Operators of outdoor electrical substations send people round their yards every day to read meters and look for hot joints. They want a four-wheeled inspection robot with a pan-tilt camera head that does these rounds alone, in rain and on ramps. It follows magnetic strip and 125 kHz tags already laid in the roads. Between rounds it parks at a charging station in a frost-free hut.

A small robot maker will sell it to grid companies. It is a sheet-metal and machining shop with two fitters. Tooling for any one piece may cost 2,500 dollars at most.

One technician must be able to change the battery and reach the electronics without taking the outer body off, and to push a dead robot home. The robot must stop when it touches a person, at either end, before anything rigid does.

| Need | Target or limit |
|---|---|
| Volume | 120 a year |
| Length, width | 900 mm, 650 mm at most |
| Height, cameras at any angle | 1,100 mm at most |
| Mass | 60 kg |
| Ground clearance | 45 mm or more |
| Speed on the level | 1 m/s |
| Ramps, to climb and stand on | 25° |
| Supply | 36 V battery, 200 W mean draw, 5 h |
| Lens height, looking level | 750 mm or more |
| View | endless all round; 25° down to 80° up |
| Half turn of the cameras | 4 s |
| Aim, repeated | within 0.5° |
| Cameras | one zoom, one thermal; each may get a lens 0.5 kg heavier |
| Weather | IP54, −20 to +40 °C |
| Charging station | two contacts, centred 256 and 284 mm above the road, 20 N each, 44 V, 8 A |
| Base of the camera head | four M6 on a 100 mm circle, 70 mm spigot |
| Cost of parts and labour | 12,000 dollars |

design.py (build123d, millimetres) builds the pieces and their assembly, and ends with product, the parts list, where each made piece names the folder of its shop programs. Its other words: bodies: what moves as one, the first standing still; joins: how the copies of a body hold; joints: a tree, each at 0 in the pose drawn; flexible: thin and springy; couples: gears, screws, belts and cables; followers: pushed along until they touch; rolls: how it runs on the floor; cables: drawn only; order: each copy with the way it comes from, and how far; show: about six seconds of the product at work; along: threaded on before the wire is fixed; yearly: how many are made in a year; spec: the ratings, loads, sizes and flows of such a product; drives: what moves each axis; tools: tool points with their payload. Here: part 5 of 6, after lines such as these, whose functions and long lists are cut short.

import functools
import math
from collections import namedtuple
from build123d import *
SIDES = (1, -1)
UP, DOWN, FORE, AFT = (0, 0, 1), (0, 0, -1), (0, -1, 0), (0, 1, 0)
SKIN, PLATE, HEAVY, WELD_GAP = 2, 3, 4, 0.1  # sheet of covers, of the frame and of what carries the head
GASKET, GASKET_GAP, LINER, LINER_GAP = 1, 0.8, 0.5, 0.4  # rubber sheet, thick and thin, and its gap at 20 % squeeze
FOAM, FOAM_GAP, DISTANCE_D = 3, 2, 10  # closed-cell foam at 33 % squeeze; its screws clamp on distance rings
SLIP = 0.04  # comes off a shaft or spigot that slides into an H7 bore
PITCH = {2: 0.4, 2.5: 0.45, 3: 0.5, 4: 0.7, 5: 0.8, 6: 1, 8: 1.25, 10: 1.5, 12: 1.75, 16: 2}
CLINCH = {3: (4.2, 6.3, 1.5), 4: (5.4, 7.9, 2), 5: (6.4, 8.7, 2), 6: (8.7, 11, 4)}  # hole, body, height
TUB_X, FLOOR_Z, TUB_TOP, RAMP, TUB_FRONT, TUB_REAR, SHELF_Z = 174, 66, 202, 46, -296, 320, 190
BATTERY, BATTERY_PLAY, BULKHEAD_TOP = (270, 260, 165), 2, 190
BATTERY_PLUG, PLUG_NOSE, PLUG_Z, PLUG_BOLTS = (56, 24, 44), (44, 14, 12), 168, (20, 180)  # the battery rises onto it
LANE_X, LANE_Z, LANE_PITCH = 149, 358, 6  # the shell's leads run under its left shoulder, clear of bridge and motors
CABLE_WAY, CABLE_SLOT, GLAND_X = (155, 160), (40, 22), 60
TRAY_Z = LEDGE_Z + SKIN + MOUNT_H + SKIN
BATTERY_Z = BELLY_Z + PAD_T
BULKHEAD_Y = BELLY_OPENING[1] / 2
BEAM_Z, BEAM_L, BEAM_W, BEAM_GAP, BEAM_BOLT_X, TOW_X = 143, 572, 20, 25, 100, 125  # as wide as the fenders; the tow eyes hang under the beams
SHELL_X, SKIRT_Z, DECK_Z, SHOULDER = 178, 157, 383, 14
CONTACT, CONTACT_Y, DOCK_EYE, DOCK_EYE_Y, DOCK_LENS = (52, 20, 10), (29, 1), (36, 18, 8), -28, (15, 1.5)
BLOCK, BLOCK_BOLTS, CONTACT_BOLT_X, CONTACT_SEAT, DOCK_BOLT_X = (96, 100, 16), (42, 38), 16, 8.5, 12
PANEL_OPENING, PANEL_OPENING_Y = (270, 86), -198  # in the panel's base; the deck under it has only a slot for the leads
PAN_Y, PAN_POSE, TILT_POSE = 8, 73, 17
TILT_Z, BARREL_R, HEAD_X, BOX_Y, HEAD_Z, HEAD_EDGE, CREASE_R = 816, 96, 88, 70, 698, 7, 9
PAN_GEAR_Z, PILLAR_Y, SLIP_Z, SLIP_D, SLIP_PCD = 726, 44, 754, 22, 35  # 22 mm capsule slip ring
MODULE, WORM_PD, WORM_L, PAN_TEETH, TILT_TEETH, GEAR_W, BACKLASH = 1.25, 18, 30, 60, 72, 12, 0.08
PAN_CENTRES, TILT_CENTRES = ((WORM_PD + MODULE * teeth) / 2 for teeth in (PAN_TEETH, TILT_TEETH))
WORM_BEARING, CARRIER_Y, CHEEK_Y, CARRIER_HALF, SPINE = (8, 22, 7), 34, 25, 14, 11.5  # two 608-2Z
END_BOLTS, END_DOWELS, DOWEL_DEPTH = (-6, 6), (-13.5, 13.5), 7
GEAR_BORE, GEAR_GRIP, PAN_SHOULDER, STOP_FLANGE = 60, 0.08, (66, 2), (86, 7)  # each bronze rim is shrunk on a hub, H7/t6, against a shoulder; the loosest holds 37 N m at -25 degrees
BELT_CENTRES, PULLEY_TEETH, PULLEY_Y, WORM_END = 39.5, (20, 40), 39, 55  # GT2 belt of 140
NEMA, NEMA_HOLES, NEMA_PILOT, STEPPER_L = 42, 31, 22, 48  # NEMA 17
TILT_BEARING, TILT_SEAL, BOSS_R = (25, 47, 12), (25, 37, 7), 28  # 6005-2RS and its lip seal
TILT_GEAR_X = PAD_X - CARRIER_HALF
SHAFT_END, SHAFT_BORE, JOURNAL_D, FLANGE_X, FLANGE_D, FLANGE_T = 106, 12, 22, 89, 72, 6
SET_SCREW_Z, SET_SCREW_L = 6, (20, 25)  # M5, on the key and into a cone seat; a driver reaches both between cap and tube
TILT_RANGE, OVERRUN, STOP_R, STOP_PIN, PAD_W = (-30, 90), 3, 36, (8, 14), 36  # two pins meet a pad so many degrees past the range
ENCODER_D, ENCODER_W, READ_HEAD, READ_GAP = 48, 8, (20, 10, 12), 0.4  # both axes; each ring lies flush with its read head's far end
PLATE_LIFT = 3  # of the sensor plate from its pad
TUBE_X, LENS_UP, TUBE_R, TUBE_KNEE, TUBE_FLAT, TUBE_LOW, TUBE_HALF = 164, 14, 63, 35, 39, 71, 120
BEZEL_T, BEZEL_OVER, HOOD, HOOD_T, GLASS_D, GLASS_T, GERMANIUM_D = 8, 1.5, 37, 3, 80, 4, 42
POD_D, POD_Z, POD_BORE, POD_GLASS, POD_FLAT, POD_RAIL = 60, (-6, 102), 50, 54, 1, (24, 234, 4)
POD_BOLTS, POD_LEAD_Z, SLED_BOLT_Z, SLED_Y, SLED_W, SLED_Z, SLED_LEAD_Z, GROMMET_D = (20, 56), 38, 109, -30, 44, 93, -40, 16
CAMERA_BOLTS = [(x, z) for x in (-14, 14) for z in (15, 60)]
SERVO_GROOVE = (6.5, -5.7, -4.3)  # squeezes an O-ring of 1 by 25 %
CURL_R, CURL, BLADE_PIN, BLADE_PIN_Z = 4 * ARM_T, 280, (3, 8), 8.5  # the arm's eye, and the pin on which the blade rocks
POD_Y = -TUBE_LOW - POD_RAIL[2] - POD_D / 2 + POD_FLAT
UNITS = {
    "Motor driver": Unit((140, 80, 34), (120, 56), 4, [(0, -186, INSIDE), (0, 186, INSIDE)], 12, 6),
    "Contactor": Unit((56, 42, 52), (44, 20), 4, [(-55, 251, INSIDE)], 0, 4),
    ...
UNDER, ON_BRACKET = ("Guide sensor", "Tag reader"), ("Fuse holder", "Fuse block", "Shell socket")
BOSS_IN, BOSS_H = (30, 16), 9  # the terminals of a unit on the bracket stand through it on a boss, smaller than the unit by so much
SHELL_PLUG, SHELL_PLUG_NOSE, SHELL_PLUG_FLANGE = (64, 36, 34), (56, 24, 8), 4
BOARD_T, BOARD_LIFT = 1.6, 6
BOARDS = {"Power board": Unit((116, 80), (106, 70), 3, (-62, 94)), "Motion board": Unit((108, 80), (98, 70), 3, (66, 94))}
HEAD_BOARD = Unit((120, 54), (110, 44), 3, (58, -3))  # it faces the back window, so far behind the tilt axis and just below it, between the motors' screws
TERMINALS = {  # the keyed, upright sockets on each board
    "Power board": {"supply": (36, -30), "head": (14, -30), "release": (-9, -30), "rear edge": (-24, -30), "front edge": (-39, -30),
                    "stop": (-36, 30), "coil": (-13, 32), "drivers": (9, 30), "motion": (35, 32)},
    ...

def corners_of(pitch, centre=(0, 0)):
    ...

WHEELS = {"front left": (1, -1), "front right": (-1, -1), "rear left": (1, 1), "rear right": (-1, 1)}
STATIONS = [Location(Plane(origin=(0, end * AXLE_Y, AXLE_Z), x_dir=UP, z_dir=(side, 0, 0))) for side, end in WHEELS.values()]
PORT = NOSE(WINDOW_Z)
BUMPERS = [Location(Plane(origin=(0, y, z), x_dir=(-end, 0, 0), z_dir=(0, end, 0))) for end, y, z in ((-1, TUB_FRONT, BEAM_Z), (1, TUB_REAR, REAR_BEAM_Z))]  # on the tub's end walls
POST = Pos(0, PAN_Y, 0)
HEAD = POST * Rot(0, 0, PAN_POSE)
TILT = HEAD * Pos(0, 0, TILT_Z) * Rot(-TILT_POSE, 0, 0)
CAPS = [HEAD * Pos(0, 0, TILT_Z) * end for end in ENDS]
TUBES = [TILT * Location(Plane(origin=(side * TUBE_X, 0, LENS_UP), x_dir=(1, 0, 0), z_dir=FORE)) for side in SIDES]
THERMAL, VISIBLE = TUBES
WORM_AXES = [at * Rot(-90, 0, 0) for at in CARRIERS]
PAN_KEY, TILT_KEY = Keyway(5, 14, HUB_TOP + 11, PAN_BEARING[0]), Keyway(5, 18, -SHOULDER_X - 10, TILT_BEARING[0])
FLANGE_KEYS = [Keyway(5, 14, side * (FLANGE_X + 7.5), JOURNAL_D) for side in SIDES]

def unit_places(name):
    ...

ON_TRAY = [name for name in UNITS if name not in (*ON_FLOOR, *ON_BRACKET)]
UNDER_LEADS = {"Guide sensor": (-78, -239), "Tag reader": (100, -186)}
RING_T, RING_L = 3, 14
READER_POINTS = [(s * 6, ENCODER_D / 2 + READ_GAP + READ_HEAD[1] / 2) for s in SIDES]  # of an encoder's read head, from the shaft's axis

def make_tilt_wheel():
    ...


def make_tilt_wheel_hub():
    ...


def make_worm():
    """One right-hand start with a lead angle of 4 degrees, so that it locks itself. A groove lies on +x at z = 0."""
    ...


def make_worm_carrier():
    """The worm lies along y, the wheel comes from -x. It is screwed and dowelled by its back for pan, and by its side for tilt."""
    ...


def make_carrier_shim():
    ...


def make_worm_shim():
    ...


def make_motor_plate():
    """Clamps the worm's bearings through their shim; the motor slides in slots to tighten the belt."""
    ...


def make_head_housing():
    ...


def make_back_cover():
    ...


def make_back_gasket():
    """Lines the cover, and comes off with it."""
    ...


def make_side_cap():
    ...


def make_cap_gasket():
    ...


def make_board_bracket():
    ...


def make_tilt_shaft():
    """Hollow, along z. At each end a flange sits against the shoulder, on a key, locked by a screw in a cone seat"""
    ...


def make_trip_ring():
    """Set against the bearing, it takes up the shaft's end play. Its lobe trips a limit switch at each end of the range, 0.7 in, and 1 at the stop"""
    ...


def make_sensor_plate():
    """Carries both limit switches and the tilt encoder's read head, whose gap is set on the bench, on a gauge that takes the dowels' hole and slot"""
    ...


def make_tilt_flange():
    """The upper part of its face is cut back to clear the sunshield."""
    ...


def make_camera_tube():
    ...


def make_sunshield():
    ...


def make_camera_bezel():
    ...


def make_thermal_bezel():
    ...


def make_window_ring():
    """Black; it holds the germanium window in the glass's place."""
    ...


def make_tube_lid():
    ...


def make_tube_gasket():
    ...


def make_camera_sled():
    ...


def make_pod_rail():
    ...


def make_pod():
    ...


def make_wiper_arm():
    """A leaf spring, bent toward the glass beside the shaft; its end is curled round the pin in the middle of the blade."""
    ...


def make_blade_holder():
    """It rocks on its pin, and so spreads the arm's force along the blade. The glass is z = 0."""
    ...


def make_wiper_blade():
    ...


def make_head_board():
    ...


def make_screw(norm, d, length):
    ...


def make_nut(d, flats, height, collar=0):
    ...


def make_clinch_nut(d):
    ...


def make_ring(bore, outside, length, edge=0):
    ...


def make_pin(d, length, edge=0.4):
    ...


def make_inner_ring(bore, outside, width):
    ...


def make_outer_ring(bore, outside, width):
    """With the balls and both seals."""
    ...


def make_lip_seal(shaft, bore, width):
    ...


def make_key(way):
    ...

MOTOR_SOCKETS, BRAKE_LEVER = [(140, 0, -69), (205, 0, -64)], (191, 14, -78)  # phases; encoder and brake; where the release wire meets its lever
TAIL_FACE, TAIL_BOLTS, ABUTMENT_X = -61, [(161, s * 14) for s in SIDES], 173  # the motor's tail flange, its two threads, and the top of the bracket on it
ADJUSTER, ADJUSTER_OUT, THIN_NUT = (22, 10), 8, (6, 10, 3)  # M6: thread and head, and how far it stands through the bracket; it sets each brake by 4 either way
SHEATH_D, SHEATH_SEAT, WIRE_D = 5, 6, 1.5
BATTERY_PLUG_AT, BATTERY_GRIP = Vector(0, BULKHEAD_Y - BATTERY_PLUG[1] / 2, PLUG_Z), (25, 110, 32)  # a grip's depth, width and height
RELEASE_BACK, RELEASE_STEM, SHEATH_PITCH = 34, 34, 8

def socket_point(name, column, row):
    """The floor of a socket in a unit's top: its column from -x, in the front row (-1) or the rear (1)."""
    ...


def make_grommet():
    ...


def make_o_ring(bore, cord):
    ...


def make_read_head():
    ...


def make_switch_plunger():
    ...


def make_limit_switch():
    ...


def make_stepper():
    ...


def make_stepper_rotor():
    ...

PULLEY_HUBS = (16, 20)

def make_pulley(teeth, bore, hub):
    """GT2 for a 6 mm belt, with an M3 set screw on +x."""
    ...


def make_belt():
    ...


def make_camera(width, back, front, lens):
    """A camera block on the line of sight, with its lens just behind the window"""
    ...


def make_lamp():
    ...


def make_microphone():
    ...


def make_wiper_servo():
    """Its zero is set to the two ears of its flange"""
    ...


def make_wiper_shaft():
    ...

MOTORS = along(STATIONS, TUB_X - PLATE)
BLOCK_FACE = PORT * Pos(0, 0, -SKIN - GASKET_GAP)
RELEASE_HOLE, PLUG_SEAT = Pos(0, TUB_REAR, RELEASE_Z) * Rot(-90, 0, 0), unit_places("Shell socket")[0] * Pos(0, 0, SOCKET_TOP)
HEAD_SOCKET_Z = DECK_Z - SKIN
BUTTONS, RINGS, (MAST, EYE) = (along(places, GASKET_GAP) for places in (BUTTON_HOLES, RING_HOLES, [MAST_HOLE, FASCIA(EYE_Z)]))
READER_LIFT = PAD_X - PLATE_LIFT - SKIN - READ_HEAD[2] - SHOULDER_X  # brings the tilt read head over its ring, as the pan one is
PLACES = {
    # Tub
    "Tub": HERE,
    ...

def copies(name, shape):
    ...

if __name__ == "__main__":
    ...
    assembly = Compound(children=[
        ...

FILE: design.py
        *copies("Lead grip", make_ring(9, 16.4, 12, 0.5)),  # Lead grip
        *copies("Slip ring nut", make_clinch_nut(3)),  # Slip ring nut
        *copies("Slip ring screw", make_screw("ISO7380", 3, 8)),  # Slip ring screw
        *copies("Read head", make_read_head()),  # Read head
        *copies("Home sensor", make_read_head()),  # Home sensor
        *copies("Reader screw", make_screw("ISO7380", 3, 8)),  # Reader screw
        *copies("Head housing", make_head_housing()),  # Head housing
        *copies("Cap dowel", make_pin(4, 12)),  # Cap dowel
        *copies("Cap gasket", make_cap_gasket()),  # Cap gasket
        *copies("Side cap", make_side_cap()),  # Side cap
        *copies("Cap screw", make_screw("ISO10642", 4, 16)),  # Cap screw
        *copies("Back gasket", make_back_gasket()),  # Back gasket
        *copies("Back distance ring", make_ring(5.3, DISTANCE_D, FOAM_GAP)),  # Back distance ring
        *copies("Back cover", make_back_cover()),  # Back cover
        *copies("Back screw", make_screw("ISO7380", 4, 10)),  # Back screw
        *copies("Carrier shim", make_carrier_shim()),  # Carrier shim
        *copies("Pan carrier dowel", make_pin(4, 16)),  # Pan carrier dowel
        *copies("Worm carrier", make_worm_carrier()),  # Worm carrier
        *copies("Pan carrier screw", make_screw("ISO7380", 4, 16)),  # Pan carrier screw
        *copies("Tilt carrier screw", make_screw("ISO4762", 4, 35)),  # Tilt carrier screw
        *copies("Carrier dowel", make_pin(4, 2 * CARRIER_HALF + DOWEL_DEPTH)),  # Carrier dowel
        *copies("Worm bearing outer ring", make_outer_ring(*WORM_BEARING)),  # Worm bearing outer ring
        *copies("Worm bearing inner ring", make_inner_ring(*WORM_BEARING)),  # Worm bearing inner ring
        *copies("Worm", make_worm()),  # Worm
        *copies("Worm shim", make_worm_shim()),  # Worm shim
        *copies("Motor plate", make_motor_plate()),  # Motor plate
        *copies("Plate screw", make_screw("ISO4762", 3, 8)),  # Plate screw
        *copies("Stepper", make_stepper()),  # Stepper
        *copies("Stepper rotor", make_stepper_rotor()),  # Stepper rotor
        *copies("Stepper screw", make_screw("ISO4762", 3, 6)),  # Stepper screw
        *copies("Motor pulley", make_pulley(PULLEY_TEETH[0], 5, PULLEY_HUBS[0])),  # Motor pulley
        *copies("Worm pulley", make_pulley(PULLEY_TEETH[1], WORM_BEARING[0], PULLEY_HUBS[1])),  # Worm pulley
        *copies("Motor set screw", make_screw("ISO4026", 3, 6)),  # Motor set screw
        *copies("Worm set screw", make_screw("ISO4026", 3, 6)),  # Worm set screw
        *copies("Belt", make_belt()),  # Belt
        *copies("Board bracket", make_board_bracket()),  # Board bracket
        *copies("Board bracket screw", make_screw("ISO7380", 4, 10)),  # Board bracket screw
        *copies("Board spacer", make_ring(3, CLINCH[3][0], SKIN + BOARD_LIFT)),  # Board spacer
        *copies("Head board", make_head_board()),  # Head board
        *copies("Head board screw", make_screw("ISO7380", 3, 6)),  # Head board screw
        *copies("Tilt bearing outer ring", make_outer_ring(*TILT_BEARING)),  # Tilt bearing outer ring
        *copies("Tilt bearing inner ring", make_inner_ring(*TILT_BEARING)),  # Tilt bearing inner ring
        *copies("Tilt seal", make_lip_seal(*TILT_SEAL)),  # Tilt seal
        *copies("Tilt shaft", make_tilt_shaft()),  # Tilt shaft
        *copies("Tilt key", make_key(TILT_KEY)),  # Tilt key
        *copies("Tilt wheel hub", make_tilt_wheel_hub()),  # Tilt wheel hub
        *copies("Tilt wheel", make_tilt_wheel()),  # Tilt wheel
        *copies("Stop pin", make_pin(*STOP_PIN, 0.8)),  # Stop pin
        *copies("Tilt encoder ring", make_ring(TILT_BEARING[0] + SLIP, ENCODER_D, ENCODER_W, 0.3)),  # Tilt encoder ring
        *copies("Trip ring", make_trip_ring()),  # Trip ring
        *copies("Trip set screw", make_screw("ISO4026", 3, 8)),  # Trip set screw
        *copies("Sensor plate", make_sensor_plate()),  # Sensor plate
        *copies("Plate spacer", make_ring(4.3, 8, PLATE_LIFT)),  # Plate spacer
        *copies("Sensor plate screw", make_screw("ISO4762", 4, 12)),  # Sensor plate screw
        *copies("Plate dowel", make_pin(4, SKIN + PLATE_LIFT + DOWEL_DEPTH)),  # Plate dowel
        *copies("Reader spacer", make_ring(3.2, 7, READER_LIFT)),  # Reader spacer
        *copies("Tilt reader screw", make_screw("ISO7380", 3, 10)),  # Tilt reader screw
        *copies("Switch plunger", make_switch_plunger()),  # Switch plunger
        *copies("Limit switch", make_limit_switch()),  # Limit switch
        *copies("Switch screw", make_screw("ISO4762", 2, 10)),  # Switch screw
        *copies("Flange key", make_key(FLANGE_KEYS[0])),  # Flange key
        *copies("Tilt flange", make_tilt_flange()),  # Tilt flange
        *copies("Flange screw", make_screw("ISO10642", 4, 16)),  # Flange screw
        *copies("Key set screw", make_screw("ISO4026", 5, SET_SCREW_L[0])),  # Key set screw
        *copies("Flange set screw", make_screw("ISO4027", 5, SET_SCREW_L[1])),  # Flange set screw
        *copies("Shaft bush", make_ring(7.5, SHAFT_BORE + 0.4, 10, 0.5)),  # Shaft bush
        *copies("Camera tube", make_camera_tube()),  # Camera tube
        *copies("Sunshield", make_sunshield()),  # Sunshield
        *copies("Shield screw", make_screw("ISO7380", 3, 8)),  # Shield screw
        *copies("Tube gasket", make_tube_gasket()),  # Tube gasket
        *copies("Tube lid", make_tube_lid()),  # Tube lid
        *copies("Lid screw", make_screw("ISO7380", 3, 14)),  # Lid screw
        *copies("Thermal bezel", make_thermal_bezel()),  # Thermal bezel
        *copies("Camera bezel", make_camera_bezel()),  # Camera bezel
        *copies("Bezel screw", make_screw("ISO10642", 3, 16)),  # Bezel screw
        *copies("Window", make_pin(GLASS_D, GLASS_T, 0.4)),  # Window
        *copies("Window ring", make_window_ring()),  # Window ring
        *copies("Germanium window", make_pin(GERMANIUM_D, 2, 0.2)),  # Germanium window
        *copies("Camera sled", make_camera_sled()),  # Camera sled
        *copies("Sled nut", make_clinch_nut(4)),  # Sled nut
        *copies("Grommet", make_grommet()),  # Grommet
        *copies("Thermal imager", make_camera(60, -5, 75, 52)),  # Thermal imager
        *copies("Zoom camera", make_camera(52, -20, 90, 56)),  # Zoom camera
        *copies("Camera screw", make_screw("ISO7380", 3, 8)),  # Camera screw
        *copies("Pod rail", make_pod_rail()),  # Pod rail
        *copies("Rail screw", make_screw("ISO7380", 4, 12)),  # Rail screw
        *copies("Pod", make_pod()),  # Pod
        *copies("Pod screw", make_screw("ISO10642", 3, 8)),  # Pod screw
        *copies("Cable bush", make_ring(3.2, 7.3, 12, 0.5)),  # Cable bush
        *copies("Microphone", make_microphone()),  # Microphone
        *copies("Lamp", make_lamp()),  # Lamp
        *copies("Lamp glass", make_pin(POD_GLASS - 1, 3, 0.3)),  # Lamp glass
        *copies("Wiper servo", make_wiper_servo()),  # Wiper servo
        *copies("Servo O-ring", make_o_ring(SERVO_GROOVE[0], 1)),  # Servo O-ring
        *copies("Servo screw", make_screw("ISO4762", 3, 6)),  # Servo screw
        *copies("Wiper shaft", make_wiper_shaft()),  # Wiper shaft
        *copies("Wiper arm", make_wiper_arm()),  # Wiper arm
        *copies("Blade holder", make_blade_holder()),  # Blade holder
        *copies("Blade pin", make_pin(*BLADE_PIN, 0.3)),  # Blade pin
        *copies("Wiper blade", make_wiper_blade()),  # Wiper blade
        *copies("Wiper nut", make_nut(3, 5.5, 2.4, 1.6)),  # Wiper nut
    ])


# ---------------------------------------------------------------- the product

SHEET, BAR, STAINLESS, EPDM, SPONGE = "aluminium 5052-H32", "aluminium 6061-T6", "stainless steel 303", "rubber EPDM", "foam"
WHITE, BLACK, ANODISED, RUBBER = "#dfe1da paint", "#121315 paint", "black anodised", "black rubber"
GEARMOTOR = "brushless gear motor 36 V 150 W 3000 rpm, right-angle 36:1, hollow bore 16, with encoder and a 24 V spring brake of 0.75 N m with release lever, and two M4 in the tail flange"
TYRE = "pneumatic tyre 10 x 3.60-5 with inner tube and bent valve"
SHELL_WAYS = "2 x 70 A, 2 x 16 A, 1 coaxial and 36 signal contacts"
STEPPER = "stepper motor NEMA 17 x 48, 0.5 N m, 24 V 1.5 A"
SLIP_RING = "capsule slip ring 22 mm, 18 ways, 2 A each, with Ethernet"
LIMIT_SWITCH = "subminiature limit switch 30 V 1 A, spring return"
SERVO = "sealed wiper servo 12 V 2 W, 0.3 N m, with a two-hole flange, its own driver and a pulse input"


def made(folder, material, finish):
    return {"folder": folder, "material": material, "finish": finish}


def bought(name, grams=None, finish=None, *threads):
    return {key: value for key, value in (("bought", name), ("grams", grams), ("finish", finish), ("threads", list(threads))) if value}


def rubber(name, grams):
    return {**bought(name, grams, RUBBER), "material": EPDM}


DISTANCE_RING = bought("distance ring 5.3 x 10 x 2", 1, "stainless steel")


def stainless(name):
    return {"bought": name, "finish": "stainless steel"}


def female(d, pitch, z0, z1, at=(0, 0)):
    return {"male": False, "d": d, "pitch": pitch, "from": [*at, z0], "to": [*at, z1]}


def male(*sizes):
    return {**female(*sizes), "male": True}


def unit(name, title, grams, finish, *threads):
    d = UNITS[name].thread
    return bought(title, grams, finish, *[female(d, PITCH[d], 0, 10, p) for p in corners_of(UNITS[name].pitch)], *threads)


def seal(size, grams):
    return {**bought("radial lip seal {} x {} x {}".format(*size), grams, RUBBER), "material": "rubber NBR"}


def key(way):
    return bought(f"parallel key DIN 6885 A {way.size}x{way.size}x{way.length}", round(0.0075 * way.size ** 2 * way.length, 1), "steel")


def spacer(length, grams):
    return bought(f"hexagon spacer M4 x {length}, male and female", grams, "brass", male(4, 0.7, 0, -6), female(4, 0.7, length, max(length - 9, 1)))


def reader(title):
    return bought(title, 6, "black plastic", *[female(3, 0.5, 0, 7, (x, 0)) for x, _ in READER_POINTS])


def pulley(k, bore, grams):
    thread = {"male": False, "d": 3, "pitch": 0.5, "from": [PULLEY_HUBS[k] / 2, 0, 3.5], "to": [bore / 2, 0, 3.5]}
    return bought(f"toothed pulley GT2, {PULLEY_TEETH[k]} teeth, bore {bore}", grams, "aluminium", thread)


def worm_gear(teeth, grams):
    return {**bought(f"throated worm wheel rim CuSn12, module {MODULE}, {teeth} teeth, right hand, {GEAR_W} wide, plain bore {GEAR_BORE} H7", grams, "bronze"), "material": "phosphor bronze"}


def camera(title, grams):
    return bought(title, grams, "black plastic", *[{"male": False, "d": 3, "pitch": 0.5, "from": [x, SLED_Y, z], "to": [x, SLED_Y + 8, z]} for x, z in CAMERA_BOLTS])


def each(piece, share=(0, 1)):
    """The names of a piece's copies, or of lot share[0], counted from 0, of share[1] equal lots of them."""
    count = len(PLACES[piece]) // share[1]
    return [f"{piece}-{k + 1}" for k in range(share[0] * count, (share[0] + 1) * count)]


def every(pieces, share=(0, 1)):
    return [name for piece in pieces for name in each(piece, share)]


def place_of(name):
    piece, _, number = name.rpartition("-")
    return PLACES[piece][int(number) - 1]


def xyz(vector):
    return [round(v, 5) + 0 for v in vector]


def way_of(at, local=UP):
    return xyz((at * Pos(*local)).position - at.position)


def joined(how, piece, *hosts):
    """Joins the copies of a piece, in equal lots, to the copies of its hosts."""
    return [[name, host, how] for k, host in enumerate(every(hosts)) for name in each(piece, (k, len(every(hosts))))]


def hinge(name, fixed, moving, at, local=UP, **more):
    return {"name": name, "type": "hinge", "on": fixed, "moves": moving, "at": xyz(at.position), "axis": way_of(at, local), **more}


def put(names, travel=30, local=UP):
    """Steps that bring these copies in along one of their own axes; those that come the same way go together."""
    lots = {}
    for name in each(names) if isinstance(names, str) else names:
        lots.setdefault(tuple(way_of(place_of(name), local)), []).append(name)
    return [{"put": lot, "from": list(way), "travel": travel} for way, lot in lots.items()]


def bring(names, way, travel):
    return [{"put": [names] if isinstance(names, str) else names, "from": list(way), "travel": travel}]


def steer(name, *moves):
    return [{"put": [name], "path": [list(move) for move in moves]}]


def group(name, first, *steps):
    return [{"group": name, "steps": [{"put": [first] if isinstance(first, str) else first}, *sum(steps, [])]}]


def bearing(name, number, travel, local=UP):
    return put([f"{name} bearing {which} ring-{number}" for which in ("outer", "inner")], travel, local)


ON_WHEEL = ["Wheel bearing inner ring", "Axle", "Axle spacer", "Hub spacer", "Drive key", "Rim key", "Gearmotor output", "Rim", "Rim ring", "Rim screw", "Tyre", "Inner tube",
            "Tyre valve", "Axle washer", "Axle nut"]
ON_HEAD = ["Pan bearing outer ring", "Pan hub", "Hub screw", "Bearing retainer", "Retainer screw", "Pillar", "Slip ring plate", "Pillar screw", "Slip ring",
           "Slip ring nut", "Slip ring screw", "Read head", "Home sensor", "Reader screw", "Head housing", "Cap dowel", "Cap gasket", "Side cap", "Cap screw",
           "Back gasket", "Back distance ring", "Back cover", "Back screw", "Carrier shim", "Pan carrier dowel", "Worm carrier", "Pan carrier screw", "Tilt carrier screw", "Carrier dowel",
           "Worm bearing outer ring", "Worm shim", "Motor plate", "Plate screw", "Stepper", "Stepper screw", "Belt", "Board bracket", "Board bracket screw", "Board spacer", "Head board", "Head board screw",
           "Tilt bearing outer ring", "Tilt seal", "Sensor plate", "Plate spacer", "Sensor plate screw", "Plate dowel", "Reader spacer", "Tilt reader screw", "Limit switch", "Switch screw"]
ON_TILT = ["Tilt bearing inner ring", "Tilt shaft", "Tilt key", "Tilt wheel hub", "Tilt wheel", "Stop pin", "Tilt encoder ring", "Trip ring", "Trip set screw", "Flange key", "Tilt flange",
           "Flange screw", "Key set screw", "Flange set screw", "Shaft bush", "Camera tube", "Sunshield", "Shield screw", "Tube gasket", "Tube lid", "Lid screw", "Thermal bezel",
           "Camera bezel", "Bezel screw", "Window", "Window ring", "Germanium window", "Camera sled", "Sled nut", "Grommet", "Thermal imager", "Zoom camera",
           "Camera screw", "Pod rail", "Rail screw", "Pod", "Pod screw", "Cable bush", "Microphone", "Lamp", "Lamp glass", "Wiper servo", "Servo O-ring", "Servo screw"]
ON_WORM = ["Worm bearing inner ring", "Worm", "Worm pulley", "Worm set screw"]
ON_ROTOR = ["Stepper rotor", "Motor pulley", "Motor set screw"]
ON_WIPER = ["Wiper shaft", "Wiper arm", "Wiper nut", "Blade holder", "Blade pin", "Wiper blade"]
AXES, LIMITS = ("pan", "tilt"), ("lower limit", "upper limit")
LEFT, RIGHT = (1, 0, 0), (-1, 0, 0)


def axle_steps(k):
    """A bearing housing with its axle, then the gearmotor with its cable adjuster from inside the tub."""
    n, lot, out = k + 1, (k, 4), way_of(STATIONS[k])
    return [*group(f"axle {n}", f"Wheel housing-{n}", bearing("Wheel", 2 * n, 60, DOWN), put([f"Axle spacer-{n}"], 50, DOWN), bearing("Wheel", 2 * n - 1, 30, DOWN),
                   put([f"Axle-{n}"], 120, DOWN), put([f"Wheel seal-{n}"], 70), put([f"Hub spacer-{n}"], 70), put([f"Drive key-{n}"], 15), put([f"Rim key-{n}"], 15)),
            *bring(f"@axle {n}", out, 60), *put(each("Housing screw", lot)),
            *group(f"drive {n}", [f"Gearmotor-{n}", f"Gearmotor output-{n}"], put([f"Cable bracket-{n}"], 30, DOWN), put(each("Cable bracket screw", lot), 15),
                   group(f"adjuster {n}", f"Cable adjuster-{n}", put([f"Adjuster nut-{2 * n - 1}"], 20)), bring(f"@adjuster {n}", DOWN, 20),
                   steer(f"Adjuster nut-{2 * n}", (0, 0, ADJUSTER_OUT + 2), [-20 * v for v in out])),
            *bring(f"@drive {n}", way_of(STATIONS[k], DOWN), 50), *put(each("Gearmotor screw", lot))]


def wheel_steps(k):
    n = k + 1
    return [*group(f"wheel {n}", f"Rim-{n}", bring(every(["Tyre", "Inner tube", "Tyre valve"], (k, 4)), way_of(STATIONS[k], DOWN), 90), put([f"Rim ring-{n}"], 20, DOWN),
                   put(each("Rim screw", (k, 4)))),
            *bring(f"@wheel {n}", way_of(STATIONS[k]), 100), *put([f"Axle washer-{n}"]), *put([f"Axle nut-{n}"])]


def worm_steps(k):
    """The worm with its bearings slides into the carrier; shim, motor plate and the large pulley follow."""
    n, lot = k + 1, (k, 2)
    return [*group(f"worm {n}", f"Worm-{n}", bearing("Worm", 2 * n - 1, 15, DOWN), bearing("Worm", 2 * n, 35)), *bring(f"@worm {n}", way_of(WORM_AXES[k]), 75),
            *put([f"Worm shim-{n}"]), *bring(f"Motor plate-{n}", way_of(WORM_AXES[k]), 30), *put(each("Plate screw", lot), 15), *put([f"Worm pulley-{n}"], 20), *put([f"Worm set screw-{n}"], 8)]


def motor_steps(k):
    n = k + 1
    return [*put([f"Stepper-{n}", f"Stepper rotor-{n}"], 30, DOWN), *put(each("Stepper screw", (k, 2)), 15), *put([f"Motor pulley-{n}"], 20), *put([f"Motor set screw-{n}"], 8),
            {"put": [f"Belt-{n}"], "in_place": "wound"}]  # an endless belt, slipped over the pulleys with the motor slack


def cap_steps(k):
    """What both side caps take first: bearing, seal and cord."""
    n = k + 1
    return [*bearing("Tilt", n, 30, DOWN), *put([f"Tilt seal-{n}"]), *put([f"Cap gasket-{n}"], 25, DOWN)]


def bracket_steps(k):
    """What they take last: a bracket for the head board."""
    n, lot = k + 1, (k, 2)
    return [*group(f"board bracket {n}", f"Board bracket-{n}", put(each("Board spacer", lot), 15, DOWN)), *bring(f"@board bracket {n}", way_of(CAPS[k], DOWN), 20),
            *put(each("Board bracket screw", lot), 15)]


def tube_steps(k):
    """A tube goes on the shaft open, so that the leads can be drawn in."""
    n, lot, ahead = k + 1, (k, 2), way_of(TUBES[k])
    front = group("thermal front", "Thermal bezel-1", put("Window ring", 50), put("Germanium window", 50)) if k == 0 else group(
        "camera front", "Camera bezel-1", put("Window", 50),
        group("servo", ["Wiper servo-1", "Wiper shaft-1"], put("Servo O-ring")), bring("@servo", way_of(VISIBLE, DOWN), 30), put("Servo screw", 45),
        group("wiper", "Blade holder-1", put("Wiper blade", 10, DOWN), put("Wiper arm", 10), put("Blade pin", 12)), bring("@wiper", ahead, 40), put("Wiper nut", 40))
    return [*put([f"Flange key-{n}"], 10),
            *group(f"tube {n}", f"Camera tube-{n}", put([f"Tilt flange-{n}"], 15, DOWN), put(each("Flange screw", lot)), put([f"Sunshield-{n}"], 70, AFT), put(each("Shield screw", lot))),
            *bring(f"@tube {n}", way_of(CAPS[k]), 35), *put([f"Flange set screw-{n}"]), *put([f"Key set screw-{n}"]),
            *group(f"sled {n}", f"Camera sled-{n}", put(each("Sled nut", lot), 10), put([f"Grommet-{n}"], 10), put([("Thermal imager-1", "Zoom camera-1")[k]], 20, AFT), put(each("Camera screw", lot), 15)),
            *bring(f"@sled {n}", ahead, 250),
            *group(f"pod {n}", f"Pod-{n}", *([put("Microphone", 40)] if k == 0 else [put("Lamp", 45), put("Lamp glass")]), put([f"Pod rail-{n}"]), put(each("Pod screw", lot)),
                   put([f"Cable bush-{n}"], 15)),
            *bring(f"@pod {n}", way_of(TUBES[k], FORE), 20), *put(each("Rail screw", lot), 20),
            *put([f"Tube gasket-{2 * n - 1}"]), *front, *bring("@" + front[0]["group"], ahead, 55), *put(each("Bezel screw", lot), 50),
            *put([f"Tube gasket-{2 * n}"], 30, DOWN), *put([f"Tube lid-{n}"], 30, DOWN), *put(each("Lid screw", lot))]


def lid_steps(name):
    """The rings are pushed into the gasket, which is stuck to the cover."""
    key = name.lower()
    return [*group(key, f"{name}-1", put(f"{name} gasket", 10, DOWN), put(f"{name} distance ring", 10, DOWN)), *bring(f"@{key}", way_of(place_of(f"{name}-1")), 30), *put(f"{name} screw", 15)]


def through_panel_base(name, back, shift):
    """A part that goes into the sensor panel through the opening in its base."""
    return steer(name, [back * v for v in way_of(place_of(name))], shift, (0, 0, -100))


ORDER = [
    {"put": ["Tub-1"]}, *put("Housing nut", 40), *put("Ledge nut", 20), *put("Skirt nut", 40), *put("Belly nut", 20),
    *group("tub front", "Tub front-1", put(each("Bumper nut", (0, 2)), 10)), *bring("@tub front", FORE, 60),
    *group("tub rear", "Tub rear-1", put(each("Bumper nut", (1, 2)), 10)), *bring("@tub rear", AFT, 60),
    *bring(each("Cross member"), UP, 150), *put("Skirt gasket", 10, AFT), *put("Tail seal", 10, AFT), *put("Nose seal", 10, DOWN), *put("Slot grommet", 10), *put("Floor bush", 15),
    *put(each("Drain valve")[:2], 15), *put("Release seal"), *put("Brake release", 45), *put("Release nut", 35), *put("Battery plug", 80), *put("Battery plug screw", 15),
    *put(every(UNDER), 20), *put("Sensor screw"), *put("Bumper gland"), *put("Gland nut", 15),
    *put("Bumper spacer", 50), *put("Bumper beam"), *put("Bumper screw", 60), *put("Safety edge"), *put("Tow eye"),
    *[step for k in range(4) for step in axle_steps(k)],
    *put(every(["Motor driver", "Contactor", "Precharge resistor"]), 290), *put("Floor screw", 15),
    *group("service bracket", "Service bracket-1", put("Service nut", 10), put(every(ON_BRACKET), 20), put("Service screw", 15)), *bring("@service bracket", UP, 60), *put("Service bracket screw", 15),
    *[step for n in (1, 2) for step in group(f"strap {n}", f"Battery strap-{n}", put([f"Strap pad-{n}"], 10, DOWN)) + bring(f"@strap {n}", UP, 150)], *put("Strap screw"), *put("Rubber mount"),
    *group("electronics", "Tray-1", put("Board standoff", 15, DOWN), put(every(ON_TRAY)), put("Computer screw"), put("Unit screw"), put(every(BOARDS)), put("Board screw")),
    *bring("@electronics", UP, 120), *put("Tray screw"), *group("bridge", "Bridge-1", put("Bridge nut", 10), put("Pedestal dowel", 20), put("Head socket", 20), put("Socket nut", 20)),
    *bring("@bridge", UP, 150), *put("Bridge screw"),
    *[step for k in range(4) for step in wheel_steps(k)],
    *group("shell", "Shell-1", put("Deck lid nut", 10),
           group("nose", "Nose-1", put("Nose nut", 10), *[group(f"lug {n}", f"Nose lug-{n}", put([f"Lug nut-{n}"], 10)) + bring(f"@lug {n}", AFT, 20) for n in (1, 2)]),
           bring("@nose", FORE, 60), group("tail", "Tail-1", put("Door nut", 10)), bring("@tail", AFT, 40),
           *[group(f"fender {hand}", f"Fender {hand}-1", bring(f"Fender rail-{k + 1}", DOWN, 60), put(each("Fender nut", (k, 2)), 10),
                   bring(f"Fender gasket-{k + 1}", DOWN, 60), put(each("Fender distance ring", (k, 2)), 10, DOWN)) + bring(f"@fender {hand}", way, 40)
             for k, (hand, way) in enumerate((("left", LEFT), ("right", RIGHT)))], put("Fender screw", 15),
           put("Deck grommet", 10), put("Panel gasket"), put("Panel distance ring", 10), put("Button seal"), put(every(["Status lamp", "Stop button", "Main switch"]), 50), put("Button nut", 45),
           group("sensor panel", "Panel-1", bring("Cheek left-1", LEFT, 20), bring("Cheek right-1", RIGHT, 20), group("panel base", "Panel base-1", put("Panel stud", 15, DOWN)),
                 bring("@panel base", DOWN, 20), *[steer(name, [10 * v for v in way_of(place_of(name), DOWN)], (0, 30, 0), (0, 0, -60)) for name in each("Pilot lamp")],
                 put("Panel seal"), put("Bezel seal"), put("Antenna"), through_panel_base("Antenna nut-1", 45, (0, 40, 0)), put("Panel camera"), through_panel_base("Camera nut-1", 14, (0, 35, -8)), put("Ranger bezel"),
                 *[through_panel_base(name, 13, (0, 28, -8)) for name in each("Bezel nut")], put("Ranger")),
           bring("@sensor panel", UP, 30), put("Panel nut", 15)),
    *bring("@shell", UP, 240), *put("Skirt distance ring", 15), *put("Skirt screw", 15), *put("Lug screw", 20),
    *put("Shell plug", 80), *put("Shell plug screw", 70),  # the plug hangs on the shell's leads, just inside the door
    *group("pedestal", "Pedestal left-1", group("pedestal front", "Pedestal front-1", put("Blanking nut", 10)), bring("@pedestal front", RIGHT, 30),
           group("pedestal back", "Pedestal back-1", put("Hatch nut", 10)), bring("@pedestal back", RIGHT, 30), bring("Pedestal right-1", RIGHT, 30), bring("Pedestal base-1", DOWN, 20),
           group("pedestal top", "Pedestal top-1", put("Mount nut", 10)), bring("@pedestal top", UP, 20), put("Blanking screw", 10), put("Head mount"), put("Mount screw", 40)),
    *put("Pedestal gasket"), *bring("@pedestal", UP, 100), *put("Pedestal screw", 300),
    *group("head", "Head housing-1",
           group("pan unit", "Pan hub-1", bearing("Pan", 1, 40), bearing("Pan", 2, 30), put("Bearing retainer"), put("Retainer screw"), put("Pan spindle", 90, DOWN), put("Wheel shim", 50),
                 put("Pan key", 15), group("pan gear", "Pan wheel hub-1", put("Pan wheel", 20)), bring("@pan gear", UP, 50),
                 put("Pan locknut"), put("Pan encoder ring"), put("Pillar", 20), put("Lead grip", 20, DOWN),
                 group("slip ring", "Slip ring plate-1", put("Slip ring nut", 10), put(["Slip ring-1", "Slip ring core-1"], 50), put("Slip ring screw"), put("Slip ring sleeve", 15, DOWN),
                       put(["Read head-1", "Home sensor-1"]), put("Reader screw")),
                 bring("@slip ring", UP, 50), put("Pillar screw")),
           bring("@pan unit", DOWN, 80), put("Hub screw"), group("pan base", "Pan base-1", put("Pan seal"), put("Neck O-ring", 10)), bring("@pan base", DOWN, 40), put("Spindle screw"),
           put("Cap dowel", 15),
           group("tilt side", "Side cap-2", cap_steps(1),
                 group("tilt shaft", "Tilt shaft-1", put("Shaft bush", 15), put("Tilt key", 15),
                       group("tilt gear", "Tilt wheel hub-1", put("Tilt wheel", 20), put("Stop pin")), bring("@tilt gear", way_of(CAPS[1]), 85),
                       put("Tilt encoder ring", 80), put("Trip ring", 70), put("Trip set screw", 15)),
                 bring("@tilt shaft", way_of(CAPS[0]), 60), group("tilt worm", "Worm carrier-2", worm_steps(1)), bring("@tilt worm", UP, 40), put("Carrier dowel", 40), put("Tilt carrier screw", 40),
                 motor_steps(1), bracket_steps(1)),
           bring("@tilt side", way_of(CAPS[1]), 210), put(each("Cap screw", (1, 2))),
           group("pan side", "Side cap-1", cap_steps(0), put("Plate dowel", 15), put("Plate spacer", 10, DOWN),
                 group("tilt sensors", "Sensor plate-1", put("Reader spacer", 10), put(["Read head-2"]), put("Tilt reader screw"), bring(every(["Limit switch", "Switch plunger"]), way_of(CAPS[1]), 30), put("Switch screw")),
                 bring("@tilt sensors", way_of(CAPS[1]), 30), put("Sensor plate screw"), put("Pan carrier dowel", 15), put("Carrier shim", 15, DOWN),
                 put(["Worm carrier-1"], 30, (-1, 0, 0)), put("Pan carrier screw", 40), worm_steps(0), motor_steps(0), bracket_steps(0)),
           bring("@pan side", way_of(CAPS[0]), 100), put(each("Cap screw", (0, 2))), put("Head board", 60), put("Head board screw", 50),
           group("back cover", "Back cover-1", bring("Back gasket-1", way_of(HEAD, FORE), 60), put("Back distance ring", 10, DOWN)),
           bring("@back cover", way_of(HEAD, AFT), 60), put("Back screw", 15), put("Neck", 50, DOWN), put(each("Neck screw", (1, 2))), tube_steps(0), tube_steps(1)),
    *bring("@head", UP, 40), *put(each("Neck screw", (0, 2))),
    *steer("Head plug-1", (0, 0, 90), (0, 150, 0)),
    # Each of the four covers comes off by itself, with shell, wheels and head in place
    *lid_steps("Hatch"), *lid_steps("Door"), *lid_steps("Deck lid"),
    *group("nose cover", "Nose cover-1", put("Block stud", 30, DOWN), put("Rating plate"), put("Nose gasket", 30, DOWN), put("Nose distance ring", 10, DOWN), put("Port gasket", 30, DOWN),
           group("charging port", "Charging block-1", put("Charging contact"), put("Contact screw"), put("Dock sensor"), put("Dock screw")), bring("@charging port", way_of(PORT, DOWN), 30),
           put("Block nut", 15)),
    *bring("@nose cover", way_of(PORT), 40), *put("Nose screw", 15),
    # The battery goes in last and comes out first, on a jack, with the robot on stands
    *group("battery", "Belly plate-1", put(each("Drain valve")[2:], 15), put("Belly gasket"), put("Belly distance ring", 10), put("Battery pad"), put("Battery")),
    *bring("@battery", DOWN, 180), *put("Belly screw", 20),
]

WELDS = [("Tub", "Tub front"), ("Tub", "Tub rear"), ("Shell", "Nose"), ("Shell", "Tail"), ("Panel", "Cheek left"), ("Panel", "Cheek right"), ("Panel", "Panel base"),
         *[(f"Pedestal {a}", f"Pedestal {b}") for a in ("left", "right") for b in ("front", "back")],
         *[(f"Pedestal {a}", f"Pedestal {b}") for a in ("left", "right", "front", "back") for b in ("top", "base")]]  # TIG, dressed flush where they show
JOINS = [
    *[[f"{a}-1", f"{b}-1", "weld"] for a, b in WELDS], *joined("weld", "Cross member", "Tub"), *joined("weld", "Nose lug", "Nose"), *joined("weld", "Fender rail", "Fender left", "Fender right"),
    *[join for piece, *hosts in [
        ("Housing nut", "Tub"), ("Ledge nut", "Tub"), ("Skirt nut", "Tub"), ("Bumper nut", "Tub front", "Tub rear"), ("Bridge nut", "Bridge"), ("Fender nut", "Fender rail"), ("Mount nut", "Pedestal top"),
        ("Hatch nut", "Pedestal back"), ("Sled nut", "Camera sled"), ("Board standoff", "Tray"), ("Panel stud", "Panel base"), ("Block stud", "Nose cover"), ("Cap dowel", "Head housing"),
        ("Wheel bearing outer ring", "Wheel housing"), ("Wheel bearing inner ring", "Axle"), ("Wheel seal", "Wheel housing"), ("Drive key", "Axle"), ("Rim key", "Axle"),
        ("Pan bearing outer ring", "Pan hub"), ("Pan bearing inner ring", "Pan spindle"), ("Pan seal", "Pan base"), ("Pan key", "Pan spindle"),
        ("Worm bearing outer ring", "Worm carrier"), ("Worm bearing inner ring", "Worm"), ("Tilt bearing outer ring", "Side cap"),
        ("Board spacer", "Board bracket"), ("Tilt seal", "Side cap"), ("Tilt key", "Tilt shaft"), ("Flange key", "Tilt shaft"), ("Grommet", "Camera sled"),
        ("Cable bush", "Pod rail"), ("Slot grommet", "Cross member"), ("Floor bush", "Tub"), ("Shaft bush", "Tilt shaft"), ("Lead grip", "Pan spindle"), ("Slip ring sleeve", "Pan spindle"),
        ("Slip ring sleeve", "Slip ring core"), ("Slip ring nut", "Slip ring plate"), ("Door nut", "Tail"), ("Belly nut", "Tub"),
        ("Service nut", "Service bracket"), ("Deck grommet", "Shell"), ("Deck lid nut", "Shell"), ("Nose nut", "Nose"), ("Lug nut", "Nose lug"), ("Blanking nut", "Pedestal front"),
        ("Pedestal dowel", "Bridge")]
      for join in joined("press", piece, *hosts)],
    *[join for piece, host in [
        ("Skirt gasket", "Tub"), ("Fender gasket", "Fender rail"), ("Battery pad", "Belly plate"), ("Belly gasket", "Belly plate"), ("Safety edge", "Bumper beam"), ("Rating plate", "Nose cover"), ("Ranger", "Ranger bezel"),
        ("Pan encoder ring", "Pan spindle"), ("Tilt encoder ring", "Tilt shaft"), ("Tail seal", "Tub rear"), ("Nose seal", "Tub front"), ("Strap pad", "Battery strap"), ("Back gasket", "Back cover"),
        ("Pilot lamp", "Panel"), ("Window", "Camera bezel"), ("Window ring", "Thermal bezel"), ("Germanium window", "Window ring"), ("Wiper blade", "Blade holder"), ("Blade pin", "Blade holder"),
        ("Hatch gasket", "Hatch"), ("Door gasket", "Door"), ("Deck lid gasket", "Deck lid"), ("Nose gasket", "Nose cover")]
      for join in joined("glue", piece, host)],
    *[[dowel, f"Side cap-{n}", "press"] for n, piece in ((1, "Plate dowel"), (1, "Pan carrier dowel"), (2, "Carrier dowel")) for dowel in each(piece)],
    *[[valve, host, "press"] for valve, host in zip(each("Drain valve"), ("Tub-1", "Tub-1", "Belly plate-1"))],
    ["Microphone-1", "Pod-1", "glue"], ["Lamp-1", "Pod-2", "glue"], ["Lamp glass-1", "Pod-2", "glue"],
    *joined("glue", "Stop pin", "Tilt wheel hub"),  # driven in with retaining compound
    *joined("press", "Pan wheel", "Pan wheel hub"), *joined("press", "Tilt wheel", "Tilt wheel hub"),  # shrunk on at 150 degrees
    *joined("press", "Tyre", "Rim"),  # the beads sit tight on their seats, and the tube presses them against lip and ring
    *joined("glue", "Tyre valve", "Inner tube"),  # vulcanised on by the tube's maker
    # These are screwed or keyed; a soft sealant, which parts by hand, keeps the rain out, and every screw is set with threadlocker
    *[join for piece, host in [
        ("Wheel housing", "Tub"), ("Charging contact", "Charging block"), ("Dock sensor", "Charging block"), ("Head mount", "Pedestal top"), ("Pan hub", "Head housing"),
        ("Tilt flange", "Camera tube"), ("Tilt flange", "Tilt shaft"), ("Pod rail", "Camera tube"), ("Pod", "Pod rail")]
      for join in joined("glue", piece, host)],
]


def cable(d, finish, *route, body="chassis", bend=3.3):
    """A cable along straight runs, with each corner bent at so many diameters. A name among the corners is the body that the next ones ride on."""
    corners, bodies = [], []
    for entry in route:
        if isinstance(entry, str):
            body = entry
        else:
            corners.append(Vector(entry))
            bodies.append(body)
    ways = [(b - a).normalized() for a, b in zip(corners, corners[1:])]
    through = [(bodies[0], corners[0], ways[0])]
    for body, corner, come, go in zip(bodies[1:], corners[1:], ways, ways[1:]):
        reach = bend * d * math.tan(math.radians(come.get_angle(go)) / 2)
        through += [(body, corner - come * reach, come), (body, corner + go * reach, go)]
    through.append((bodies[-1], corners[-1], ways[-1]))
    return {"d": d, "finish": finish, "through": [[body, [round(v, 2) for v in point], xyz(way)] for body, point, way in through]}


def points(at, *local):
    return [(at * Pos(*p)).position for p in local]


def socket(name, column, row=1, copy=0):
    return socket_point(name, column, row) + Vector(UNITS[name].at[copy])


def terminal(board, name):
    return points(PLACES[board][0], (*TERMINALS[board][name], BOARD_T))[0]


def rise(point, z):
    return [point, Vector(point.X, point.Y, z)]

def arch(start, end, z, *by):
    """Up from a socket, across at the height z, and down into another."""
    return [*rise(start, z), *[(*p, z) for p in by], *rise(end, z)[::-1]]


def past_battery(side, column, z):
    """From the rear driver to the front one, through the slots of both cross members."""
    x, y = CABLE_WAY[0], BULKHEAD_Y + 11
    return arch(socket("Motor driver", column, -1, 1), socket("Motor driver", column, 1, 0), z, (side * 100, y), (side * x, y), (side * x, -y), (side * 100, -y))


def motor_cables(at, side, end):
    """Phases, and encoder with brake, from the outer sockets of the nearer driver."""
    for d, finish, column, mouth in zip((6, 5), (ORANGE, GREY), (2.5, 1.5), points(at, *MOTOR_SOCKETS)):
        start = socket("Motor driver", 2.5 + side * column, end, end > 0)
        yield cable(d, finish, *rise(start, 170), (start.X, mouth.Y, mouth.Z - 45), (start.X, mouth.Y, mouth.Z), mouth)


def release_cables(at, side, end):
    """A Bowden sheath from its seat in the handle to the adjuster on the motor, and the bare wire from there to the brake's lever. Those for the front pass between battery and tray."""
    lever, seat = points(at, BRAKE_LEVER, (ABUTMENT_X + ADJUSTER_OUT - sum(ADJUSTER) + SHEATH_SEAT, *BRAKE_LEVER[1:]))
    start = points(RELEASE_HOLE, *[(side * SHEATH_PITCH / 2, -end * SHEATH_PITCH / 2, GASKET_GAP - RELEASE_BACK + into) for into in (SHEATH_SEAT, -24)])
    z = (BATTERY_Z + BATTERY[2] + TRAY_Z) / 2 + 1
    way = [(side * 50, 230, 175)] if end > 0 else [(side * 80, 220, 165), (side * 80, 160, z), (side * 80, -100, z)]
    return cable(SHEATH_D, RUBBER, *start, *way, (seat.X, seat.Y, z), seat, bend=6), cable(WIRE_D, "stainless steel", seat, lever)


def edge_cable(at, *route):
    """From a safety edge, through its beam and the gland in the tub's end wall."""
    return cable(4, ORANGE, *points(at, (GLAND_X, 0, BEAM_GAP + BEAM_W), (GLAND_X, 0, -28)), *route)


def stud(name, x, z, out):
    """A terminal on the back of a unit on the bracket, and a point so far ahead of it."""
    return points(unit_places(name)[0], (x, -z, -BOSS_H), (x, -z, -BOSS_H - out))


def from_battery(x, z, out):
    return [BATTERY_PLUG_AT + Vector(x, BATTERY_PLUG[1] / 2 + y, z) for y in (0, out)]


def to_plug(x, depth, z):
    """Down from the height z into the top of the shell's plug."""
    return rise(points(PLUG_SEAT, (x, -SHELL_PLUG[1] / 2, depth))[0], z)[::-1]


def along_shell(d, finish, lane, tier, *start):
    """From a part in the nose or the sensor panel, under the deck to the shoulder, and aft to the shell's plug."""
    x, y, z = LANE_X + lane * LANE_PITCH, start[-1].Y, LANE_Z + tier * LANE_PITCH
    end = to_plug(24 - 8 * tier, 10 + lane * LANE_PITCH, z)
    return cable(d, finish, *start, (start[-1].X, y, z), (x, y, z), (x, end[0].Y, z), *end)


def from_panel(d, finish, lane, tier, at, back):
    """From behind a part of the sensor panel, down through the deck's grommet."""
    over_slot = Vector(8 * (tier - 1), PANEL_OPENING_Y + 4 - 8 * lane, DECK_Z + 34 + 6 * lane)
    return along_shell(d, finish, lane, tier, *points(at, (0, 0, -back), (0, 0, -back - 4 * d)), over_slot)


def from_port(d, finish, tier, x, y, back):
    """From the charging block in a slack loop, which lets the nose cover be laid aside."""
    return along_shell(d, finish, 2, tier, *points(BLOCK_FACE, (x, y, -back), (x, y, -52), (-90 - 8 * tier, y, -52)))


def to_head(start, z, x, y):
    """Up into the socket on the bridge."""
    return [*rise(start, z), (x, PAN_Y + y, z), (x, PAN_Y + y, HEAD_SOCKET_Z - 14)]


def in_head(d, name, z, *route, more=()):
    """From a socket of the head board, aft, over or under the board's edge at the height z, and forward; the corners are the head's own."""
    x, y = TERMINALS["Head board"][name]
    back = HEAD_BOARD.at[0] + BOARD_T + 3.5 * d + 1
    return cable(d, GREY, terminal("Head board", name), *points(HEAD, (-x, back, TILT_Z + HEAD_BOARD.at[1] + y), (-x, back, z), *route), *more, body="head")


def to_pod(back):
    """Down through the sled's grommet and the rail's bush, in a tube's own corners."""
    return [(0, -18, SLED_LEAD_Z), (0, -52, SLED_LEAD_Z), (0, -52, POD_LEAD_Z), (0, POD_Y, POD_LEAD_Z), (0, POD_Y, back)]


def camera_cable(side, tube, back):
    """Supply and Ethernet lie in a slack loop from the slip ring to the tilt shaft, and run through it."""
    y = -1.6 * side
    return cable(4, BLUE, *points(HEAD, (5 * side, -3, SLIP_TOP), (5 * side, -3, SLIP_TOP + 14), (32 * side, -30, SLIP_TOP + 14), (32 * side, -62, SLIP_TOP + 14), (6 * side, -62, SLIP_TOP + 14)),
                 "cameras", *points(TILT, (2 * side, y, -38), (0, y, 0)), *points(tube, (-35.5 * side, -LENS_UP, -y), (-35.5 * side, -LENS_UP, -60), (-8 * side, -LENS_UP, -60), (-8 * side, -LENS_UP, back)), body="head")


def tube_cable(d, name, side, *route):
    """Lamp and wiper: in a slack loop from the head board to the tilt shaft, and through it beside the zoom camera's lead."""
    x, z, up = -TERMINALS["Head board"][name][0], SLIP_TOP + 7 + 2 * side, 1.4 * side
    return in_head(d, name, z, (x, 34, z), (-40, 0, z), (-40, -66, z), (-8, -66, z),
                   more=["cameras", *points(TILT, (-3, -2 - up, -42), (-2, -1.7, up)), *points(VISIBLE, (44 + 2 * side, up - LENS_UP, 1.7), *route)])


RED, ORANGE, BLUE, GREY = "red plastic", "orange plastic", "blue plastic", "grey plastic"
SLIP_TOP, PAN_MOTOR_Z, TILT_MOTOR_Z = SLIP_Z + SKIN + 8, PAN_GEAR_Z + BELT_CENTRES, TILT_Z + TILT_CENTRES
POWER, MOTION = (functools.partial(terminal, board) for board in BOARDS)

# Rails:
#   36 V, 40 A fuse, all 6 mm2: battery, fuse, main switch, then the fuse block and, behind the contactor, both motor drivers (4 x 8.5 A at peak).
#   Fuse block: 7.5 A to the 24 V converter and 3 A to the 12 V one (1.5 mm2); 1 A to the resistor that keeps the drivers' capacitors charged past the open contactor.
#   24 V, 5 A: converter, power board; from there the contactor's coil (0.13 A), the four brakes (1.2 A) and the head (2.4 A).
#   12 V, 5 A: converter, to computer, switch, radio and motion board, which feeds sensors, lamps and, through the slip ring, both cameras.
#   5 V: made on the motion board (0.1 A). The head board makes 12 V for lamp and wiper (0.6 A) and 5 V (0.3 A).
#   Charging, 44 V 8 A, through a 10 A fuse: nose contacts to the battery's own port, which its protection board keeps dead until it sees the charger.
# Stop circuit, in two channels:
#   A: the stop button's first contact, the brake release's contact and both safety edges lie in series with the contactor's coil and a force-guided relay's.
#   B: the stop button's second contact feeds the head and, through that relay, the drivers' safe torque off and the brakes, which so close at any speed.
#   The contactor holds itself in. It needs a start pulse, which the motion board gives only if the mirror contacts of contactor and relay have closed.
#   After a bump the head stays live. Each edge has a force-guided relay that bridges it, and bars travel that way while it does, so that the robot can draw off
#   with the other edge still in the loop.
# Wheel motors: a 15 A driver channel each, by an orange cable; encoder and brake by a grey one. A black Bowden cable, seated in the handle and in an adjuster
#   on the motor, lifts each brake for pushing or towing.
# Pan and tilt steppers: a 2 A driver each on the head board, which also reads both encoders, the home sensor and both limit switches, and works lamp and wiper.
# Motion board: drivers, battery gauge, guide sensor, tag reader and head on RS-485; rangers, dock sensor and lamps through the shell's plug. There is no fan.
# Slip ring: 4 ways 24 V, 4 ways 12 V, 8 ways Ethernet, 2 ways RS-485. The microphone hangs on the thermal imager's audio input.
CABLES = [
    # 36 V
    cable(6, RED, *from_battery(0, 32, 60), (0, 204, 280), *stud("Fuse holder", 12, 0, 24)[::-1]),
    cable(6, RED, *stud("Fuse holder", -12, 0, 40), (-10, 209, 306), *stud("Shell socket", -15, 6, 40)[::-1]),
    cable(6, RED, *stud("Shell socket", -15, -6, 25), (24, 236, 186), *rise(socket("Contactor", 0, -1), 178)[::-1]),
    cable(6, RED, *arch(socket("Contactor", 3, -1), socket("Motor driver", 3, 1, 1), 146)),
    cable(6, RUBBER, *from_battery(22, 32, 52), *rise(socket("Motor driver", 2, 1, 1), 170)[::-1]),
    cable(6, RED, *past_battery(1, 5, CABLE_WAY[1] - 7)), cable(6, RUBBER, *past_battery(1, 4, CABLE_WAY[1] + 7)),
    cable(6, RED, *rise(socket("Contactor", 0), 150), (-86, 226, 192), *stud("Fuse block", -25, -7, 23)[::-1]),
    cable(6, RUBBER, *rise(socket("Motor driver", 2, -1, 1), 165), (-12, 200, 222), *stud("Fuse block", 25, -7, 30)[::-1]),
    cable(5, GREY, *stud("Fuse block", 14, 7, 84), (-6, 140, 326), *rise(socket("Converter 24 V", 1), 326)[::-1]),
    cable(5, GREY, *stud("Fuse block", -12, 7, 80), (-24, 138, 303), *rise(socket("Converter 12 V", 1), 303)[::-1]),
    cable(3, RED, *stud("Fuse block", -6, -7, 11), (-62, 242, 160), (30, 251, 112), *rise(socket("Precharge resistor", 1), 112)[::-1]),
    cable(3, RED, *rise(socket("Precharge resistor", 0), 100), (-14, 265, 112), (-14, 274, 148), *rise(socket("Contactor", 3), 148)[::-1]),
    cable(5, GREY, *stud("Shell socket", -26, 6, 18), *stud("Fuse block", 25, 7, 18)[::-1]),
    cable(5, GREY, *stud("Fuse block", 10, -7, 54), *from_battery(-22, 32, 30)[::-1]),
    *[lead for at, signs in zip(MOTORS, WHEELS.values()) for lead in (*motor_cables(at, *signs), *release_cables(at, *signs))],
    # 24 V and the stop circuit
    cable(5, GREY, *arch(socket("Converter 24 V", 3), POWER("supply"), 318, (75, 50), (0, 50))),
    cable(4, ORANGE, *stud("Shell socket", -4, 6, 58), (-20, 168, 292), *rise(POWER("stop"), 292)[::-1]),
    cable(3, ORANGE, *points(RELEASE_HOLE, *[(0, -8, GASKET_GAP - RELEASE_BACK - out) for out in (0, 12)]), (-102, 252, 186), (-102, 232, 312), *rise(POWER("release"), 312)[::-1]),
    edge_cable(BUMPERS[0], (GLAND_X, TUB_FRONT + 28, 210), (-98, -160, 340), *rise(POWER("front edge"), 340)[::-1]),
    edge_cable(BUMPERS[1], (-112, 252, 170), (-112, 238, 340), *rise(POWER("rear edge"), 340)[::-1]),
    cable(5, ORANGE, *rise(POWER("coil"), 282), (-76, 164, 282), (-72, 168, 150), *rise(socket("Contactor", 1, -1), 140)[::-1]),
    cable(5, ORANGE, *arch(POWER("drivers"), socket("Motor driver", 1, -1, 1), 278)),
    cable(4, GREY, *to_head(POWER("head"), 340, -5, 5)), cable(5, GREY, *arch(POWER("motion"), MOTION("power"), 285)),
    # 12 V
    cable(5, GREY, *arch(socket("Converter 12 V", 2), MOTION("supply"), 310)), cable(4, GREY, *arch(socket("Converter 12 V", 0), socket("Radio", 2), 294)),
    cable(4, GREY, *arch(socket("Converter 12 V", 0, -1), socket("Computer", 2), 318)), cable(4, GREY, *arch(socket("Converter 12 V", 3, -1), socket("Network switch", 0), 296)),
    # Data
    cable(5, BLUE, *arch(socket("Computer", 5, -1), socket("Network switch", 0, -1), 320)), cable(5, BLUE, *arch(socket("Radio", 2, -1), socket("Network switch", 1), 326)),
    *[cable(5, BLUE, *to_head(socket("Network switch", column), z, x, y)) for column, z, x, y in ((2, 334, -3, -5), (3, 341, 5, -2))],
    cable(4, RUBBER, *stud("Shell socket", 4, 6, 38), (40, 170, 332), (-60, 90, 348), *rise(socket("Radio", 0), 332)[::-1]),
    cable(4, GREY, *arch(socket("Computer", 5), MOTION("computer"), 315)), cable(4, GREY, *to_head(MOTION("head"), 347, 3, 6)),
    cable(4, GREY, *arch(MOTION("drivers"), socket("Motor driver", 3, -1, 1), 280)), cable(6, GREY, *past_battery(-1, 0, CABLE_WAY[1])),
    cable(3, GREY, *from_battery(18, 40, 15), (22, 147, 272), *rise(MOTION("battery"), 290)[::-1]),
    # Sensors and lamps
    cable(4, GREY, *arch(Vector(*UNDER_LEADS["Guide sensor"], FLOOR_Z), MOTION("guide"), 350, (MOTION("guide").X, -150))),
    cable(4, GREY, *rise(Vector(*UNDER_LEADS["Tag reader"], FLOOR_Z), 90), *arch(Vector(MOTION("tag").X, -154, 125), MOTION("tag"), 348)),
    cable(7, GREY, *stud("Shell socket", 22, 4, 34), (80, 180, 292), *rise(MOTION("shell"), 292)[::-1]),
    cable(3, GREY, *stud("Shell socket", 12, 6, 30), (68, 176, 326), (-9, 60, 342), *rise(socket("Computer", 4), 333)[::-1]),
    # The shell's own harness, which comes off with it
    *[from_panel(4, GREY, 1 - tier, 0, at, RING_L) for tier, at in enumerate(RINGS)], from_panel(4, RUBBER, 0, 1, MAST, 10), from_panel(3, GREY, 1, 1, EYE, 14),
    *[from_panel(2.5, GREY, lane, 2, at, 4) for lane, at in zip((1, 0), PLACES["Pilot lamp"])],
    *[from_port(4, finish, 1 - s, s * CONTACT_BOLT_X, y + 2.5, BLOCK[2] + 4) for s, y, finish in zip(SIDES, CONTACT_Y, (RED, RUBBER))],
    from_port(3, GREY, 1, 0, DOCK_EYE_Y, DOCK_EYE[2] - 1),
    cable(3, GREY, *points(BUTTONS[0], (0, 0, -14), (0, 0, -32)), (58, 240, DECK_Z - 32), *to_plug(0, 16, DECK_Z - 32)),
    cable(4, ORANGE, *points(BUTTONS[1], (0, 0, -40), (0, 0, -58)), (30, 258, 330), *to_plug(-7, 10, 322)),
    *[cable(6, RED, *points(BUTTONS[2], (5 * s, 0, -40), (5 * s, 0, 5 * s - 68)), (-8 * s, 250 + 5 * s, 322), *to_plug(-20 - 5 * s, 20, 312)) for s in SIDES],
    # Head
    cable(9, RUBBER, *points(POST, (0, 0, HEAD_SOCKET_Z + 44), (0, 0, 465), (0, 55, 515), (0, 0, 580), (0, 0, SLIP_Z + SKIN - 41))),
    in_head(4, "supply", SLIP_TOP, (3, 46, SLIP_TOP), (0, 26, SLIP_TOP + 24), (0, 5, SLIP_TOP + 24), (0, 5, SLIP_TOP)),
    in_head(3.5, "pan motor", PAN_MOTOR_Z + 2, (17, -30, PAN_MOTOR_Z + 2), *[(PAN_CENTRES, y, PAN_MOTOR_Z) for y in (-30, CARRIER_Y - STEPPER_L)]),
    in_head(3.5, "tilt motor", TILT_MOTOR_Z, (14, -30, TILT_MOTOR_Z), *[(BELT_CENTRES - TILT_GEAR_X, y, TILT_MOTOR_Z) for y in (-30, CARRIER_Y - STEPPER_L)]),
